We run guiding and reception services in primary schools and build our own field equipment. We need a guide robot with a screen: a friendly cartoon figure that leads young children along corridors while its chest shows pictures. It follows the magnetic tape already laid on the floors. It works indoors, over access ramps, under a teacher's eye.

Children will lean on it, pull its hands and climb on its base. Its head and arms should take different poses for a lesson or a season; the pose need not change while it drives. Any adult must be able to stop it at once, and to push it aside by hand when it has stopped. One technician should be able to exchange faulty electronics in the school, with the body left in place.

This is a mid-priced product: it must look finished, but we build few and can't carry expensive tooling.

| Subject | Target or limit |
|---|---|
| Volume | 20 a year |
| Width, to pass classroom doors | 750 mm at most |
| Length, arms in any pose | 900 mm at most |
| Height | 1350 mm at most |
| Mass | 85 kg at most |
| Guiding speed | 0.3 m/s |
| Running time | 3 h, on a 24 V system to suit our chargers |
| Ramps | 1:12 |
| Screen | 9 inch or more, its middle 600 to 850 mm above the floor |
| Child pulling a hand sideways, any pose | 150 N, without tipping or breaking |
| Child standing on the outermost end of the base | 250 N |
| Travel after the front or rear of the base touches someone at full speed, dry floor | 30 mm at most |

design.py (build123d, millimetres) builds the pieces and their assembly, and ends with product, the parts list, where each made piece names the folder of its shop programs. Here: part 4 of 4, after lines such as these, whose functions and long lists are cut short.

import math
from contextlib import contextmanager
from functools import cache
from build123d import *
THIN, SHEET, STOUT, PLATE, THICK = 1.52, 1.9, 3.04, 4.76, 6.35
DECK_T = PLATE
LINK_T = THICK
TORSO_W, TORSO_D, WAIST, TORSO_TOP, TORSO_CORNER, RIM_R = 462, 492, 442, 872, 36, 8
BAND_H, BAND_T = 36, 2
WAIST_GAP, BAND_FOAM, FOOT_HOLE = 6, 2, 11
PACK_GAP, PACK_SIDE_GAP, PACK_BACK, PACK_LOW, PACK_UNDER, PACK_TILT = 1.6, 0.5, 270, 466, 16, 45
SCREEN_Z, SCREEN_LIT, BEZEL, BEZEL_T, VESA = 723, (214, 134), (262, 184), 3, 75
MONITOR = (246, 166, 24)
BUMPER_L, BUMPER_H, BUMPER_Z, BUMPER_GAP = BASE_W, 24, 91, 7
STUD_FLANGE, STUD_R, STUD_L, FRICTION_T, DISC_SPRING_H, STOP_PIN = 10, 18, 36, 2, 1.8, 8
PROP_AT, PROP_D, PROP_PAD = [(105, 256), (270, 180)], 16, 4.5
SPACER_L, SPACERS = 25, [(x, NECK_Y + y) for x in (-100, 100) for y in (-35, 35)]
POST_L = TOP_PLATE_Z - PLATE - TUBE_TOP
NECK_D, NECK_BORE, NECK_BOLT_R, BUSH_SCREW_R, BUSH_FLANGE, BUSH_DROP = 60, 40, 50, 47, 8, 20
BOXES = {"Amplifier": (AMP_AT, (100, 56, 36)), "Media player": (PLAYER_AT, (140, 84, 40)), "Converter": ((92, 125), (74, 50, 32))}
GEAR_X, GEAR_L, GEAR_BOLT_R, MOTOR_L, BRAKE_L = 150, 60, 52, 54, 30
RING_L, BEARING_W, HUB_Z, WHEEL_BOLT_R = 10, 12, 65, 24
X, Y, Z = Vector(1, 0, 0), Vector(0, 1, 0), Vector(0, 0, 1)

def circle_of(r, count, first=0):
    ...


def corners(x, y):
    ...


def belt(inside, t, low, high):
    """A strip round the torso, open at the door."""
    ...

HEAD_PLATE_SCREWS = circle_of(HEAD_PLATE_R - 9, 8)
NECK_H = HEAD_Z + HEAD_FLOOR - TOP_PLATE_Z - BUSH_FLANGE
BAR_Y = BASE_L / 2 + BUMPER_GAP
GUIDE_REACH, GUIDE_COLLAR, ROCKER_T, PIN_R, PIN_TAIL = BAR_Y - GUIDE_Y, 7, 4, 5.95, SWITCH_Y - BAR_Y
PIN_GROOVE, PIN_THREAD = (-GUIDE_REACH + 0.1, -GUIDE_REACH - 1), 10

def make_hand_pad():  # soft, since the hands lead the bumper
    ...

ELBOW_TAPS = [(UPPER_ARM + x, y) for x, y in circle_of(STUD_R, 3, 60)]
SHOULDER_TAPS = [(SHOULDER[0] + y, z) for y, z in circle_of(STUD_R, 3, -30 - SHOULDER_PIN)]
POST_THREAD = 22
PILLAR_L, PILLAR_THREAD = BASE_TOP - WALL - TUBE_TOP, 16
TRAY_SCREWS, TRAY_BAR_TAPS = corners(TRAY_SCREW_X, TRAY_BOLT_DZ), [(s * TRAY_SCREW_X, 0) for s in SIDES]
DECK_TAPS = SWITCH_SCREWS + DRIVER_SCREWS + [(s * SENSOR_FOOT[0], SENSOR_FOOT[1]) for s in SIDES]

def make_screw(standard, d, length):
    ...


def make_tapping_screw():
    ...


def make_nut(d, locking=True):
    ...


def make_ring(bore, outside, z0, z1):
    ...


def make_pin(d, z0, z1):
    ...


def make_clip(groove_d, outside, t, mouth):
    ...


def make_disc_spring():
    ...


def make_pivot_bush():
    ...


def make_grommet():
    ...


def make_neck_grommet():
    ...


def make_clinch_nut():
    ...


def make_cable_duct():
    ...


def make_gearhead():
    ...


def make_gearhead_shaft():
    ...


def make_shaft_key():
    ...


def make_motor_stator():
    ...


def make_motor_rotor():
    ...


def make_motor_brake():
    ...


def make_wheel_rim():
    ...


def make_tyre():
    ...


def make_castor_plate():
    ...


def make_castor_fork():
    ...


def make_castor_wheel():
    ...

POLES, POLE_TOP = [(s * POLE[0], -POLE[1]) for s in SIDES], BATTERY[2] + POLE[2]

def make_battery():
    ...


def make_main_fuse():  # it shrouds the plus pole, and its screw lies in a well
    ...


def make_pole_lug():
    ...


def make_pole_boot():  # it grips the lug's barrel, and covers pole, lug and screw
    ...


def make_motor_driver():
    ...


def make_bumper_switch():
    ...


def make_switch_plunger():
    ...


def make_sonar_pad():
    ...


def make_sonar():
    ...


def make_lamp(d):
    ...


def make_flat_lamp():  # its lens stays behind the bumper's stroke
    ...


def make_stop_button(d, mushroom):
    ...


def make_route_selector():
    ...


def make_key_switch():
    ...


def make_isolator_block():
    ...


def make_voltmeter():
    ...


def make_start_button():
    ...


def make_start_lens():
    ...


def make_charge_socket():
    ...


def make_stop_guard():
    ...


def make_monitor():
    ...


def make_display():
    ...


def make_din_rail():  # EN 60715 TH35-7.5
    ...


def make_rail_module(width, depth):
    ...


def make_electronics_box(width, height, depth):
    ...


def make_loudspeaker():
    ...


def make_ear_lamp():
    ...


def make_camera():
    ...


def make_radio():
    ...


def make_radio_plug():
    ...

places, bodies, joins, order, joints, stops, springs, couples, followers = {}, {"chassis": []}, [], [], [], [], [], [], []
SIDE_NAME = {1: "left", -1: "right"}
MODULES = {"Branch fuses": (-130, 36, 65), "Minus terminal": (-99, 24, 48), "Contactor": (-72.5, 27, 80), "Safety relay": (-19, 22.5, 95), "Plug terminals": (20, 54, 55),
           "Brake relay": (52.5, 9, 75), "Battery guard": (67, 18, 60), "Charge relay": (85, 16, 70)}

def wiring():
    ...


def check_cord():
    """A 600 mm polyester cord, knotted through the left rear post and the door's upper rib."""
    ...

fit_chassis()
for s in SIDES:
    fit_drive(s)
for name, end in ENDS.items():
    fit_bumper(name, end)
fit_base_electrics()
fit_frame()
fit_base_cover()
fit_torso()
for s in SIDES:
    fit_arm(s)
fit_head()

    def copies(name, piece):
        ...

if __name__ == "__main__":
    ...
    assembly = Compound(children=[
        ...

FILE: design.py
        *copies("Cap screw M4x22", make_screw("ISO4762", 4, 22)),  # Cap screw M4x22
        *copies("Cap screw M4x35", make_screw("ISO4762", 4, 35)),  # Cap screw M4x35
        *copies("Cap screw M4x40", make_screw("ISO4762", 4, 40)),  # Cap screw M4x40
        *copies("Cap screw M4x45", make_screw("ISO4762", 4, 45)),  # Cap screw M4x45
        *copies("Cap screw M5x10", make_screw("ISO4762", 5, 10)),  # Cap screw M5x10
        *copies("Cap screw M5x45", make_screw("ISO4762", 5, 45)),  # Cap screw M5x45
        *copies("Cap screw M5x55", make_screw("ISO4762", 5, 55)),  # Cap screw M5x55
        *copies("Cap screw M6x16", make_screw("ISO4762", 6, 16)),  # Cap screw M6x16
        *copies("Cap screw M6x35", make_screw("ISO4762", 6, 35)),  # Cap screw M6x35
        *copies("Cap screw M6x65", make_screw("ISO4762", 6, 65)),  # Cap screw M6x65
        *copies("Cap screw M6x70", make_screw("ISO4762", 6, 70)),  # Cap screw M6x70
        *copies("Cap screw M6x75", make_screw("ISO4762", 6, 75)),  # Cap screw M6x75
        *copies("Cap screw M8x25", make_screw("ISO4762", 8, 25)),  # Cap screw M8x25
        *copies("Cap screw M8x70", make_screw("ISO4762", 8, 70)),  # Cap screw M8x70
        *copies("Cap screw M8x120", make_screw("ISO4762", 8, 120)),  # Cap screw M8x120
        *copies("Countersunk screw M4x12", make_screw("ISO10642", 4, 12)),  # Countersunk screw M4x12
        *copies("Lock nut M4", make_nut(4)),  # Lock nut M4
        *copies("Lock nut M5", make_nut(5)),  # Lock nut M5
        *copies("Lock nut M6", make_nut(6)),  # Lock nut M6
        *copies("Lock nut M8", make_nut(8)),  # Lock nut M8
        *copies("Lock nut M12", make_nut(12)),  # Lock nut M12
        *copies("Nut M6", make_nut(6, locking=False)),  # Nut M6
        *copies("Tapping screw", make_tapping_screw()),  # Tapping screw
        *copies("Washer M4", make_ring(4.3, 9, 0, 0.8)),  # Washer M4
        *copies("Washer M5", make_ring(5.3, 10, 0, 1)),  # Washer M5
        *copies("Washer M6", make_ring(6.4, 12, 0, 1.6)),  # Washer M6
        *copies("Washer M8", make_ring(8.4, 16, 0, 1.6)),  # Washer M8
        *copies("Wide washer M4", make_ring(4.3, 12, 0, 1)),  # Wide washer M4
        *copies("Wide washer M5", make_ring(5.3, 15, 0, 1.2)),  # Wide washer M5
        *copies("Wide washer M6", make_ring(6.6, 22, 0, 2)),  # Wide washer M6
        *copies("Post washer", make_ring(5.5, 18, 0, 2)),  # Post washer
        *copies("Rocker washer", make_ring(8, 17, 0, ROCKER_T)),  # Rocker washer
        *copies("Clinch nut M4", make_clinch_nut()),  # Clinch nut M4
        *copies("Nylon washer", make_ring(6.4, 12, 0, PACK_GAP)),  # Nylon washer
        *copies("Insert M4", make_ring(4, 5, -8, 0)),  # Insert M4
        *copies("Short insert M4", make_ring(4, 5, -4, 0)),  # Short insert M4
        *copies("Standoff", make_ring(3, 4.2, 0, 8)),  # Standoff
        *copies("Tie rod", make_pin(6, -190, 0)),  # Tie rod
        *copies("Neck stop pin", make_pin(STOP_PIN, 0, 32)),  # Neck stop pin
        *copies("Catch magnet", make_pin(10, 0, 3)),  # Catch magnet
        *copies("Pivot clip", make_clip(9, 18.5, 1.1, 7.6)),  # Pivot clip
        *copies("Bumper clip", make_clip(8, 16, 1, 6.8)),  # Bumper clip
        *copies("Bearing outer ring", make_ring(32.5, 47, 0, BEARING_W)),  # Bearing outer ring
        *copies("Bearing inner ring", make_ring(25, 32, 0, BEARING_W)),  # Bearing inner ring
        *copies("Axle circlip", make_clip(23.9, 30, 1.2, 3)),  # Axle circlip
        *copies("Neck circlip", make_clip(57, 69, 2, 5)),  # Neck circlip
        *copies("Neck spring", make_ring(61, 70, 0, 3)),  # Neck spring
        *copies("Disc spring", make_disc_spring()),  # Disc spring
        *copies("Pivot bush", make_pivot_bush()),  # Pivot bush
        *copies("Shaft seal", make_ring(30, 42, 0, 7)),  # Shaft seal
        *copies("Bump stop", make_ring(7.5, 20, -44, 0)),  # Bump stop
        *copies("Droop stop", make_ring(7.5, 20, 0, 4)),  # Droop stop
        *copies("Grommet", make_grommet()),  # Grommet
        *copies("Gearhead", make_gearhead()),  # Gearhead
        *copies("Gearhead shaft", make_gearhead_shaft()),  # Gearhead shaft
        *copies("Shaft key", make_shaft_key()),  # Shaft key
        *copies("Motor stator", make_motor_stator()),  # Motor stator
        *copies("Motor rotor", make_motor_rotor()),  # Motor rotor
        *copies("Motor brake", make_motor_brake()),  # Motor brake
        *copies("Wheel rim", make_wheel_rim()),  # Wheel rim
        *copies("Tyre", make_tyre()),  # Tyre
        *copies("Castor plate", make_castor_plate()),  # Castor plate
        *copies("Castor fork", make_castor_fork()),  # Castor fork
        *copies("Castor wheel", make_castor_wheel()),  # Castor wheel
        *copies("Battery", make_battery()),  # Battery
        *copies("Motor driver", make_motor_driver()),  # Motor driver
        *copies("Bumper switch", make_bumper_switch()),  # Bumper switch
        *copies("Switch plunger", make_switch_plunger()),  # Switch plunger
        *copies("Sonar", make_sonar()),  # Sonar
        *copies("Sonar pad", make_sonar_pad()),  # Sonar pad
        *copies("Ledge pad", make_pin(PROP_D, 0, PROP_PAD)),  # Ledge pad
        *copies("Hand pad", make_hand_pad()),  # Hand pad
        *copies("Waist foam", belt(TORSO_CORNER, BAND_FOAM, -BAND_H / 2, BAND_H / 2)),  # Waist foam
        *copies("Ring nut M16", make_ring(16, 21, -5, 0)),  # Ring nut M16
        *copies("Ring nut M22", make_ring(22, 27, -5, 0)),  # Ring nut M22
        *copies("Green lamp", make_flat_lamp()),  # Green lamp
        *copies("Red lamp", make_flat_lamp()),  # Red lamp
        *copies("Run lamp", make_lamp(16)),  # Run lamp
        *copies("Fault lamp", make_lamp(16)),  # Fault lamp
        *copies("Route selector", make_route_selector()),  # Route selector
        *copies("Brake release", make_key_switch()),  # Brake release
        *copies("Isolator", make_key_switch()),  # Isolator
        *copies("Isolator block", make_isolator_block()),  # Isolator block
        *copies("Panel stop", make_stop_button(16, 30)),  # Panel stop
        *copies("Side stop", make_stop_button(22, 40)),  # Side stop
        *copies("Stop guard", make_stop_guard()),  # Stop guard
        *copies("Key switch", make_key_switch()),  # Key switch
        *copies("Voltmeter", make_voltmeter()),  # Voltmeter
        *copies("Start button", make_start_button()),  # Start button
        *copies("Start lens", make_start_lens()),  # Start lens
        *copies("Charge socket", make_charge_socket()),  # Charge socket
        *copies("Monitor", make_monitor()),  # Monitor
        *copies("Display", make_display()),  # Display
        *copies("DIN rail", make_din_rail()),  # DIN rail
        *copies("Main fuse", make_main_fuse()),  # Main fuse
        *copies("Branch fuses", make_rail_module(*MODULES["Branch fuses"][1:])),  # Branch fuses
        *copies("Minus terminal", make_rail_module(*MODULES["Minus terminal"][1:])),  # Minus terminal
        *copies("Contactor", make_rail_module(*MODULES["Contactor"][1:])),  # Contactor
        *copies("Safety relay", make_rail_module(*MODULES["Safety relay"][1:])),  # Safety relay
        *copies("Plug terminals", make_rail_module(*MODULES["Plug terminals"][1:])),  # Plug terminals
        *copies("Brake relay", make_rail_module(*MODULES["Brake relay"][1:])),  # Brake relay
        *copies("Battery guard", make_rail_module(*MODULES["Battery guard"][1:])),  # Battery guard
        *copies("Converter", make_electronics_box(*BOXES["Converter"][1])),  # Converter
        *copies("Charge relay", make_rail_module(*MODULES["Charge relay"][1:])),  # Charge relay
        *copies("Amplifier", make_electronics_box(*BOXES["Amplifier"][1])),  # Amplifier
        *copies("Media player", make_electronics_box(*BOXES["Media player"][1])),  # Media player
        *copies("Loudspeaker", make_loudspeaker()),  # Loudspeaker
        *copies("Ear lamp", make_ear_lamp()),  # Ear lamp
        *copies("Camera", make_camera()),  # Camera
        *copies("Radio", make_radio()),  # Radio
        *copies("Radio plug", make_radio_plug()),  # Radio plug
        *copies("Joint stop pin", make_pin(STOP_PIN, 0, 24)),  # Joint stop pin
        *copies("Pole lug", make_pole_lug()),  # Pole lug
        *copies("Pole boot", make_pole_boot()),  # Pole boot
        *copies("Neck grommet", make_neck_grommet()),  # Neck grommet
        *copies("Cable duct", make_cable_duct()),  # Cable duct
    ])

    WHITE, NAVY, SKY, ORANGE, YELLOW, PURPLE = "#eef0e6 paint", "#12389a paint", "#2f9fdc paint", "#e2571b paint", "#dfe03a paint", "#7a48a4 paint"
    STEEL, FREE_STEEL, ALU, SHEET_ALU = "mild steel S235", "free-cutting steel 11SMnPb30", "aluminium 6061-T6", "aluminium 5052-H32"
    GEARMOTOR = "brushless motor 24 V 60 W 3000 rpm with Hall sensors, spring-applied brake 0.6 N m, on in 20 ms, and 90:1 gearbox, 90 mm frame"
    WHEEL, CASTOR = "drive wheel 175 x 45, polyurethane on aluminium", "swivel castor 75 mm, polyurethane, 60 kg, holes 38 x 38"
    SWITCH, BUTTON = "ball-plunger limit switch, 2 NC, 24 V 5 A, opens at 0.4 mm, 5.5 mm of travel", "square push button switch 22 mm, amber, 2 NO, 24 V 3 A"
    ISOLATOR = "key-operated isolator switch 32 V 25 A for a 22 mm hole, with clip-on contact block"
    SCREEN = "open-frame LCD monitor 10.1 inch 12 V 8 W, VESA 75"
    CENTRE, PITCH = [(0, 0)], {4: 0.7, 5: 0.8, 6: 1, 8: 1.25, 12: 1.75, 16: 1, 22: 1}

    def made(folder, material, finish, **more):
        return {"folder": folder, "material": material, "finish": finish, **more}

    def unit(name, finish, material, grams, **more):
        return {"bought": name, "finish": finish, "material": material, "grams": grams, **more}

    def taps(d, spots, z0, z1, male=False):
        return [{"male": male, "d": d, "pitch": PITCH[d], "from": [x, y, z0], "to": [x, y, z1]} for x, y in spots]

    pieces = {
        "Base cover": made("base_cover", "ABS", NAVY),
        "Hip shell": made("hip_shell", "ABS", WHITE),
        "Chest shell": made("chest_shell", "ABS", WHITE),
        "Chest cap": made("chest_cap", "ABS", WHITE),
        "Seam strap": made("seam_strap", "ABS", "white plastic"),
        "Waist rib": made("waist_rib", "ABS", "white plastic"),
        "Head shell": made("head_shell", "ABS", WHITE),
        "Head crown": made("head_crown", "ABS", WHITE),
        "Head strap": made("head_strap", "ABS", "white plastic"),
        "Head plate": made("head_plate", ALU, "aluminium", threads=taps(4, HEAD_PLATE_SCREWS, 0, PLATE)),
        "Hatch ledge": made("hatch_ledge", "ABS", "black plastic"),
        "Backpack": made("backpack", "ABS", ORANGE),
        "Left pack heel": made("left_pack_heel", "ABS", ORANGE),
        "Right pack heel": made("right_pack_heel", "ABS", ORANGE),
        "Head hatch": made("head_hatch", "ABS", WHITE),
        "Crown box": made("crown_box", "ABS", WHITE),
        "Upper arm": made("upper_arm", "ABS", WHITE),
        "Forearm": made("forearm", "ABS", WHITE),
        "Forearm lid": made("forearm_lid", "ABS", WHITE),
        "Door panel": made("door_panel", "ABS", ORANGE),
        "Console": made("console", "PETG", NAVY),
        "Left ear": made("left_ear", "PETG", SKY),
        "Right ear": made("right_ear", "PETG", SKY),
        "Waist band": made("waist_band", "ABS", SKY),
        "Door band": made("door_band", "ABS", SKY),
        "Bezel plate": made("bezel_plate", "ABS", SKY),
        "Wrist collar": made("wrist_collar", "ABS", SKY),
        "Joint cap": made("joint_cap", "ABS", SKY),
        "Ear dome": made("ear_dome", "ABS", PURPLE),
        "Bezel": made("bezel", "ABS", PURPLE),
        "Shoulder cover": made("shoulder_cover", "ABS", YELLOW),
        "Hand": made("hand", "ABS", YELLOW),
        "Visor": made("visor", "acrylic", "#0c1018 clear"),
        "Visor frame": made("visor_frame", "PETG", "black plastic"),
        "Screen guard": made("screen_guard", "acrylic", "clear"),
        "Camera holder": made("camera_holder", "ABS", "#1560d0 plastic"),
        "Rear panel": made("rear_panel", "PETG", "black plastic"),
        "Sensor housing": made("sensor_housing", "ABS", "black plastic"),
        "Door skirt": made("door_skirt", "PETG", WHITE),
        "Door stop": made("door_stop", "ABS", "white plastic"),
        "Antenna": made("antenna", "rubber NBR", "#7a48a4 plastic"),
        "Cable comb": made("cable_comb", "PETG", "black plastic"),
        "Hinge arm": made("hinge_arm", "PETG", "black plastic"),
        "Hinge bracket": made("hinge_bracket", "PETG", "black plastic"),
        "Catch bracket": made("catch_bracket", "PETG", "black plastic"),
        "Bolt keeper": made("bolt_keeper", "PETG", "black plastic"),
        "Sonar holder": made("sonar_holder", "PETG", "black plastic"),
        "Bumper guide": made("bumper_guide", "acetal (POM)", "black plastic"),
        "Bumper rubber": made("bumper_rubber", "rubber EPDM", "black rubber"),
        "Neck bush": made("neck_bush", "acetal (POM)", "white plastic"),
        "Friction washer": made("friction_washer", "acetal (POM)", "black plastic"),
        "Switch panel": made("switch_panel", SHEET_ALU, "#26282b paint"),
        "Monitor bracket": made("monitor_bracket", SHEET_ALU, "aluminium"),
        "Electronics tray": made("electronics_tray", SHEET_ALU, "aluminium"),
        "Sensor bracket": made("sensor_bracket", SHEET_ALU, "black paint"),
        "Sensor flap": made("sensor_flap", "rubber EPDM", "black rubber"),
        "Battery tray": made("battery_tray", "stainless steel 304", "stainless steel"),
        "Battery retainer": made("battery_retainer", "stainless steel 304", "stainless steel"),
        "Pressure plate": made("pressure_plate", "stainless steel 304", "stainless steel"),
        "Top plate": made("top_plate", ALU, "aluminium"),
        "Bumper bar": made("bumper_bar", ALU, "aluminium"),
        "Cable clamp": made("cable_clamp", "PETG", "black plastic"),
        "Battery bar": made("battery_bar", ALU, "aluminium"),
        "Elbow disc": made("elbow_disc", ALU, "aluminium"),
        "Shoulder spacer": made("shoulder_spacer", ALU, "aluminium"),
        "Outer spacer": made("outer_spacer", ALU, "aluminium"),
        "End spacer": made("end_spacer", ALU, "aluminium"),
        "Arm link": made("arm_link", ALU, "aluminium", threads=taps(5, ELBOW_TAPS, LINK_T, 0)),
        "Shoulder plate": made("shoulder_plate", ALU, "aluminium", threads=taps(5, SHOULDER_TAPS, THICK, 0)),
        "Tray bar": made("tray_bar", ALU, "aluminium", threads=taps(5, TRAY_BAR_TAPS, THICK, 0)),
        "Frame post": made("frame_post", ALU, "aluminium", threads=taps(8, CENTRE, 0, POST_THREAD) + taps(8, CENTRE, POST_L, POST_L - POST_THREAD)),
        "Shell spacer": made("shell_spacer", ALU, "aluminium", threads=taps(6, CENTRE, SPACER_L, 0)),
        "Cover pillar": made("cover_pillar", ALU, "aluminium", threads=taps(6, CENTRE, 0, PILLAR_THREAD) + taps(6, CENTRE, PILLAR_L, PILLAR_L - PILLAR_THREAD)),
        "Ledge prop": made("ledge_prop", ALU, "aluminium", threads=taps(6, CENTRE, 0, PILLAR_THREAD)),
        "Neck post": made("neck_post", ALU, "aluminium", threads=taps(6, circle_of(NECK_BOLT_R, 4, 45), NECK_H, NECK_H - 10)),
        "Bearing housing": made("bearing_housing", ALU, "aluminium", threads=taps(6, circle_of(GEAR_BOLT_R, 4, 45), THICK, THICK + 10)),
        "Side rail": made("side_rail", STEEL, "black paint"),
        "Cross tube": made("cross_tube", STEEL, "black paint"),
        "Swing arm": made("swing_arm", STEEL, "black paint"),
        "Pivot boss": made("pivot_boss", STEEL, "black paint"),
        "Spring perch": made("spring_perch", STEEL, "black paint"),
        "Pivot lug": made("pivot_lug", STEEL, "black paint"),
        "Deck": made("deck", STEEL, "black paint", threads=taps(4, DECK_TAPS, DECK_T, 0)),
        "Spring bracket": made("spring_bracket", STEEL, "black paint", threads=taps(8, CENTRE, THICK, 0)),
        "Pivot pin": made("pivot_pin", FREE_STEEL, "zinc steel"),
        "Inner spacer": made("inner_spacer", FREE_STEEL, "zinc steel"),
        "Crush sleeve": made("crush_sleeve", FREE_STEEL, "zinc steel"),
        "Wheel axle": made("wheel_axle", "steel C45", "zinc steel", threads=taps(6, circle_of(WHEEL_BOLT_R, 4, 45), HUB_Z, HUB_Z - 9)),
        "Pivot stud": made("pivot_stud", FREE_STEEL, "zinc steel", threads=taps(12, CENTRE, STUD_FLANGE + STUD_L, STUD_FLANGE + 9, male=True)),
        "Bumper pin": made("bumper_pin", FREE_STEEL, "zinc steel", threads=taps(5, CENTRE, THICK, THICK - PIN_THREAD)),
        "Wheel spring": made("wheel_spring", "spring steel", "blackened steel"),
        "Bumper spring": made("bumper_spring", "spring steel", "blackened steel"),
        "Sensor board": made("sensor_board", "FR4", "green plastic"),
        "Controller board": made("controller_board", "FR4", "green plastic"),
        "Button screw M4x8": {"bought": "ISO7380 M4x8"},
        "Button screw M4x10": {"bought": "ISO7380 M4x10", "finish": "stainless steel"},
        "Button screw M4x12": {"bought": "ISO7380 M4x12"},
        "Button screw M4x16": {"bought": "ISO7380 M4x16", "finish": "stainless steel"},
        "Bezel screw": {"bought": "ISO7380 M4x16", "finish": SKY},
        "Button screw M5x10": {"bought": "ISO7380 M5x10"},
        "Button screw M5x35": {"bought": "ISO7380 M5x35"},
        "Button screw M6x16": {"bought": "ISO7380 M6x16"},
        "Button screw M6x20": {"bought": "ISO7380 M6x20"},
        "Button screw M8x20": {"bought": "ISO7380 M8x20"},
        "Cap screw M3x6": {"bought": "ISO4762 M3x6"},
        "Cap screw M4x22": {"bought": "ISO4762 M4x22"},
        "Cap screw M4x35": {"bought": "ISO4762 M4x35"},
        "Cap screw M4x40": {"bought": "ISO4762 M4x40"},
        "Cap screw M4x45": {"bought": "ISO4762 M4x45"},
        "Cap screw M5x10": {"bought": "ISO4762 M5x10"},
        "Cap screw M5x45": {"bought": "ISO4762 M5x45"},
        "Cap screw M5x55": {"bought": "ISO4762 M5x55"},
        "Cap screw M6x16": {"bought": "ISO4762 M6x16"},
        "Cap screw M6x35": {"bought": "ISO4762 M6x35"},
        "Cap screw M6x65": {"bought": "ISO4762 M6x65"},
        "Cap screw M6x70": {"bought": "ISO4762 M6x70"},
        "Cap screw M6x75": {"bought": "ISO4762 M6x75"},
        "Cap screw M8x25": {"bought": "ISO4762 M8x25"},
        "Cap screw M8x70": {"bought": "ISO4762 M8x70"},
        "Cap screw M8x120": {"bought": "ISO4762 M8x120"},
        "Countersunk screw M4x12": {"bought": "ISO10642 M4x12"},
        "Lock nut M4": {"bought": "ISO10511 M4"},
        "Lock nut M5": {"bought": "ISO7040 M5"},
        "Lock nut M6": {"bought": "ISO7040 M6"},
        "Lock nut M8": {"bought": "ISO7040 M8"},
        "Lock nut M12": {"bought": "ISO7040 M12"},
        "Nut M6": {"bought": "ISO4032 M6"},
        "Tapping screw": {"bought": "TAPPING 2.9x9.5"},
        "Washer M4": {"bought": "ISO7089 M4"},
        "Washer M5": {"bought": "ISO7089 M5"},
        "Washer M6": {"bought": "ISO7089 M6"},
        "Washer M8": {"bought": "ISO7089 M8"},
        "Clinch nut M4": {"bought": "CLINCH M4"},
        "Nylon washer": {"bought": "NYLON M6"},
        "Insert M4": {"bought": "INSERT M4x8"},
        "Short insert M4": {"bought": "INSERT M4x4"},
        "Standoff": {"bought": "STANDOFF M3x8"},
        "Tie rod": {"bought": "ROD M6x190"},
        "Neck stop pin": {"bought": "ISO2338 8x32"},
        "Catch magnet": {"bought": "MAGNET 10x3"},
        "Pivot clip": {"bought": "DIN6799 9"},
        "Bumper clip": {"bought": "DIN6799 8"},
        "Bearing outer ring": {"bought": "BEARING 6005"},
        "Bearing inner ring": {"bought": "BEARING 6005"},
        "Wide washer M4": unit("wide washer ISO 7093, 4.3 x 12 x 1", "zinc steel", "steel", 0.8),
        "Wide washer M5": unit("wide washer ISO 7093, 5.3 x 15 x 1.2", "zinc steel", "steel", 1.5),
        "Wide washer M6": unit("wide washer ISO 7094, 6.6 x 22 x 2", "zinc steel", "steel", 5),
        "Post washer": unit("wide washer ISO 7094, 5.5 x 18 x 2", "zinc steel", "steel", 4),
        "Rocker washer": unit("rubber washer 8 x 17 x 4.5", "black rubber", "rubber NR", 1),
        "Sonar pad": unit("self-adhesive foam pad 8 x 18 x 10", "black rubber", "foam", 0.2),
        "Ledge pad": unit("self-adhesive rubber pad 16 x 5", "black rubber", "rubber EPDM", 1),
        "Hand pad": unit("self-adhesive foam pad 130 x 48 x 20, rounded edges", "yellow rubber", "foam", 8),
        "Waist foam": unit("self-adhesive foam strip 36 x 3", "light grey rubber", "foam", 20),
        "Axle circlip": unit("circlip DIN 471 25 x 1.2", "blackened steel", "spring steel", 2, flexible=True),
        "Neck circlip": unit("circlip DIN 471 60 x 2", "blackened steel", "spring steel", 13, flexible=True),
        "Neck spring": unit("wave spring washer 61 x 70, free height 5, 200 N at 3", "blackened steel", "spring steel", 8),
        "Disc spring": unit("disc spring DIN 2093 A25, 25 x 12.2 x 1.5, free height 2.05", "blackened steel", "spring steel", 4),
        "Pivot bush": unit("flanged sintered bronze bush 12 x 16 x 16", "bronze", "sintered bronze", 12),
        "Shaft seal": unit("radial shaft seal 30 x 42 x 7 NBR", "black rubber", "rubber NBR", 9),
        "Bump stop": unit("rubber buffer sleeve 7.5 x 20 x 44", "black rubber", "rubber NR", 15),
        "Droop stop": unit("rubber washer 7.5 x 20 x 4", "black rubber", "rubber NR", 1),
        "Grommet": unit("rubber grommet 24 x 30", "black rubber", "rubber EPDM", 3),
        "Gearhead": unit(GEARMOTOR, "aluminium", "aluminium", 1050),
        "Gearhead shaft": unit(GEARMOTOR, "steel", "steel", 400),
        "Shaft key": unit(GEARMOTOR, "steel", "steel", 5),
        "Motor stator": unit(GEARMOTOR, "black paint", "steel", 950),
        "Motor rotor": unit(GEARMOTOR, "steel", "steel", 400),
        "Motor brake": unit(GEARMOTOR, "zinc steel", "steel", 480),
        "Wheel rim": unit(WHEEL, "aluminium", "aluminium", 600),
        "Tyre": unit(WHEEL, "dark grey rubber", "polyurethane", 400),
        "Castor plate": unit(CASTOR, "zinc steel", "steel", 170),
        "Castor fork": unit(CASTOR, "black paint", "steel", 140),
        "Castor wheel": unit(CASTOR, "black plastic", "polyurethane", 130),
        "Battery": unit("sealed lead-acid battery 12 V 20 Ah", "dark grey plastic", "ABS", 6000, threads=taps(5, POLES, POLE_TOP, POLE_TOP - 9)),
        "Motor driver": unit("brushless motor driver 24 V 10 A with Hall inputs, opto-isolated commands and speed output, ramp, current limit, two speed limits and a setting that inverts its direction input", "black paint", "aluminium", 160),
        "Bumper switch": unit(SWITCH, "black plastic", "PBT", 40),
        "Switch plunger": unit(SWITCH, "steel", "steel", 5),
        "Sonar": unit("ultrasonic range sensor HC-SR04 5 V 15 mA", "aluminium", "aluminium", 9),
        "Ring nut M16": unit("panel ring nut M16x1", "black plastic", "PA6", 1, threads=taps(16, CENTRE, 0, -5)),
        "Ring nut M22": unit("panel ring nut M22x1", "black plastic", "PA6", 1, threads=taps(22, CENTRE, 0, -5)),
        "Green lamp": unit("flat LED pilot lamp 22 mm green 12 V 20 mA", "#22e89a plastic", "PC", 18, threads=taps(22, CENTRE, 0, -16, male=True)),
        "Red lamp": unit("flat LED pilot lamp 22 mm red 12 V 20 mA", "#b82424 plastic", "PC", 18, threads=taps(22, CENTRE, 0, -16, male=True)),
        "Run lamp": unit("LED pilot lamp 16 mm green 12 V 20 mA", "#22e89a plastic", "PC", 9, threads=taps(16, CENTRE, 0, -16, male=True)),
        "Fault lamp": unit("LED pilot lamp 16 mm red 12 V 20 mA", "#c8322c plastic", "PC", 9, threads=taps(16, CENTRE, 0, -16, male=True)),
        "Route selector": unit("selector switch 22 mm, two positions, 24 V 3 A", "black plastic", "PA6", 30, threads=taps(22, CENTRE, 0, -16, male=True)),
        "Brake release": unit("key switch 22 mm, spring return, key comes out at rest only, 1 changeover and 2 NC, 24 V 3 A", "#3a3d40 plastic", "zinc", 55, threads=taps(22, CENTRE, 0, -16, male=True)),
        "Isolator": unit(ISOLATOR, "black plastic", "PA6", 45, threads=taps(22, CENTRE, 0, -16, male=True)),
        "Isolator block": unit(ISOLATOR, "grey plastic", "PA6", 90),
        "Panel stop": unit("emergency stop switch 16 mm, short body, latching, 3 NC, 24 V 3 A", "#c8322c plastic", "PA6", 20, threads=taps(16, CENTRE, 0, -16, male=True)),
        "Side stop": unit("emergency stop switch 22 mm, 40 mm mushroom, short body, latching, 3 NC, 24 V 3 A", "#a82020 plastic", "PA6", 45, threads=taps(22, CENTRE, 0, -16, male=True)),
        "Stop guard": unit("guard collar 72 mm for a 22 mm mushroom head", "#e8c410 plastic", "PA6", 25),
        "Key switch": unit("key switch 22 mm 24 V 5 A", "#3a3d40 plastic", "zinc", 50, threads=taps(22, CENTRE, 0, -16, male=True)),
        "Voltmeter": unit("LED panel voltmeter 16 mm, 5 to 30 V 10 mA", "#ff4a68 plastic", "PC", 10, threads=taps(16, CENTRE, 0, -16, male=True)),
        "Start button": unit(BUTTON, "#e6e2d6 plastic", "PC", 20, threads=taps(22, CENTRE, 0, -16, male=True)),
        "Start lens": unit(BUTTON, "#dc9a14 plastic", "PC", 2),
        "Charge socket": unit("charging socket 22 mm, 3 poles, 30 V 10 A", "black plastic", "PA6", 20, threads=taps(22, CENTRE, 0, -16, male=True)),
        "Monitor": unit(SCREEN, "black paint", "steel", 620, threads=taps(4, corners(VESA / 2, VESA / 2), MONITOR[2], MONITOR[2] - 9)),
        "Display": unit(SCREEN, "#e9e2f6 plastic", "glass", 130),
        "DIN rail": unit("DIN rail TH35-7.5, 300 long", "zinc steel", "steel", 100),
        "Main fuse": unit("insulated battery-pole fuse holder with blade fuse 20 A 32 V", "red plastic", "PA6", 40),
        "Branch fuses": unit("rail fuse block with fuses 15 A, 5 A and 7.5 A, 32 V", "light grey plastic", "PA6", 120),
        "Minus terminal": unit("rail terminal block 32 A", "blue plastic", "PA6", 60),
        "Contactor": unit("single-pole DC contactor 25 A with mirror contact, coil 24 V 3 W, drops in 20 ms", "dark grey plastic", "PA6", 300),
        "Safety relay": unit("safety relay 24 V 2 W, two channels, three safety contacts, 15 ms, monitored reset", "yellow plastic", "PA6", 180),
        "Plug terminals": unit("rail terminal block, 72 poles in coded plugs, 8 A", "green plastic", "PA6", 135),
        "Brake relay": unit("interface relay 6 A, coil 12 V 0.2 W with diode", "light grey plastic", "PA6", 35),
        "Battery guard": unit("low-voltage disconnect relay 24 V 10 A, opens at 22 V", "white plastic", "PA6", 70),
        "Converter": unit("DC-DC converter 24 V to 12 V 5 A", "aluminium", "aluminium", 220),
        "Charge relay": unit("charge interlock relay 24 V 10 A", "orange plastic", "PA6", 60),
        "Amplifier": unit("stereo audio amplifier 12 V 10 W", "aluminium", "aluminium", 160),
        "Media player": unit("fanless media player with HDMI and USB 12 V 10 W", "black paint", "aluminium", 380),
        "Loudspeaker": unit("loudspeaker 2.5 inch 4 ohm 5 W", "black paint", "steel", 130),
        "Ear lamp": unit("LED lamp 8 mm blue-white 12 V 20 mA", "#e4ecff plastic", "PC", 4),
        "Camera": unit("USB camera module 38 x 38, 5 V 1 W", "black plastic", "FR4", 15),
        "Radio": unit("USB wireless receiver module 5 V 1 W with two JST GH sockets", "black plastic", "ABS", 20),
        "Radio plug": unit("keyed plug JST GH, 4 poles, with sleeve", "white plastic", "PA6", 0.5),
        "Joint stop pin": unit("hardened dowel pin ISO 8734, 8 m6 x 24", "steel", "hardened steel", 9),
        "Pole lug": unit("tinned crimp cable lug 4 mm2 for M5, bent 90 degrees", "steel", "copper", 4),
        "Pole boot": unit("rubber boot for a battery pole with its lug", "black rubber", "rubber EPDM", 4),
        "Neck grommet": unit("split rubber cable grommet 40, seven holes", "black rubber", "rubber EPDM", 17),
        "Cable duct": unit("self-adhesive cable duct 25 x 40 with lid, 190 long", "grey plastic", "PVC", 40),
    }

    product = {
        "name": "School guide robot",
        "yearly": 20,
        "pieces": pieces,
        "bodies": bodies,
        "joins": joins,
        "joints": joints,
        "stops": stops,
        "couples": couples,
        "followers": followers,
        "springs": springs,
        # 3000 rpm by 90:1 are 0.3 m/s, which no command can exceed. The drivers hold the motors to 0.11 N m, peak 0.165: x 90 x 0.72 at the wheel. Neck, shoulders and elbows are set by hand.
        # The drivers ramp at 0.5 m/s2 and hold 0.15 m/s unless FAST is high: a gate passes it only going forward, and the processor gives it only while all four sonars see 0.8 m free.
        # Going forward, it takes ENABLE away while one of them sees less than 0.3 m, and the brakes hold the robot.
        "drives": [{"joint": f"{side} wheel", "by": [f"Motor stator-{k}", f"Motor rotor-{k}"], "rated": 7, "peak": 10.5, "speed": 200, "brake": True} for k, side in enumerate(SIDE_NAME.values(), 1)],
        "rolls": {"along": [0, -1, 0], "wheels": [["left wheel", "Tyre-1"], ["right wheel", "Tyre-2"], *[[name, *members] for name, members in bodies.items() if name.endswith("castor")]]},
        # Battery, isolator and driver supply leads and red and black links along the rail are single cores; all other cables carry their own return core, and those from the base unplug at the tray.
        # 24 V, 20 A: two 12 V 20 Ah batteries in series, main fuse on the plus pole, isolator, branch fuses; return by the minus terminal.
        # 24 V drives, 15 A: two contactors in series break the plus to both motor drivers; their minus goes straight to the minus terminal, and their commands are opto-isolated from it.
        #   Each feeds its motor (2.2 A, limited to 3.3 A) with its Hall sensors by one cable, and runs only while the controller holds ENABLE high.
        #   The motors stand back to back, so the right driver's direction input is set to inverted: both direction lines high is forward, as the gate for FAST needs.
        # 24 V control, 5 A: by the plug terminals to the key switch and back, then battery guard, then safety relay and converter. Key off or a low battery drops contactors and brakes; with the key off nothing draws current.
        # Stop chain, two channels: all three stop buttons, four bumper switches, release switch and charge relay lie in series at the plug terminals. One contact of the safety relay feeds each contactor's coil, the third the brakes.
        #   The start button's second contact resets it through both mirror contacts, and a signal contact tells the controller.
        # 24 V brakes, 2 x 0.3 A, apart from the drivers: safety relay, brake relay (on with ENABLE), plug terminals, the release switch's changeover at rest, plug terminals, coils with varistors, plug terminals, minus terminal.
        #   While an adult holds its key turned, the release switch opens the stop chain and feeds the coils from the main key, ahead of the battery guard, through the third contact of all three stop buttons:
        #   the robot rolls by hand off an obstacle or to its charger. Letting go, or any stop button, puts the brakes on.
        # Charging, 5 A: socket, charge relay, 7.5 A branch fuse. The voltmeter reads behind the key.
        # 12 V, 5 A: converter to controller board, media player, amplifier and monitor. Four MOSFETs on the board switch base, panel and ear lamps and the brake relay.
        # 5 V, 0.3 A: the board's regulator to its processor, the tape sensor and four sonars. The player's USB feeds camera and radio; the amplifier drives the loudspeakers in the ears.
        "cables": [*wiring(), check_cord()],
        "order": order,
        "show": [{"light": True, "seconds": 0.4},
                 {"move": {"roll": 340}, "seconds": 1.8},
                 {"move": {"neck": 35, "left shoulder": 55, "left elbow": -40, "right shoulder": -15, "right elbow": -30}, "seconds": 1.2},
                 {"move": {"neck": 0, "left shoulder": 0, "left elbow": 0, "right shoulder": 0, "right elbow": 0}, "seconds": 1},
                 {"move": {"roll": 680}, "seconds": 1.8}],
        "spec": {"grams": 76000, "size": [660, None, 1200], "volts": 24, "run_hours": 3,
                 # A child tugs at a hand, or stands on the end of a bumper
                 "loads": [{"on": "Hand-1", "newtons": 150, "way": X}, {"on": "Bumper bar-2", "newtons": 250, "way": -Z, "at": (BUMPER_L / 2 - 10, -BAR_Y - 3, BUMPER_Z)}]},
    }
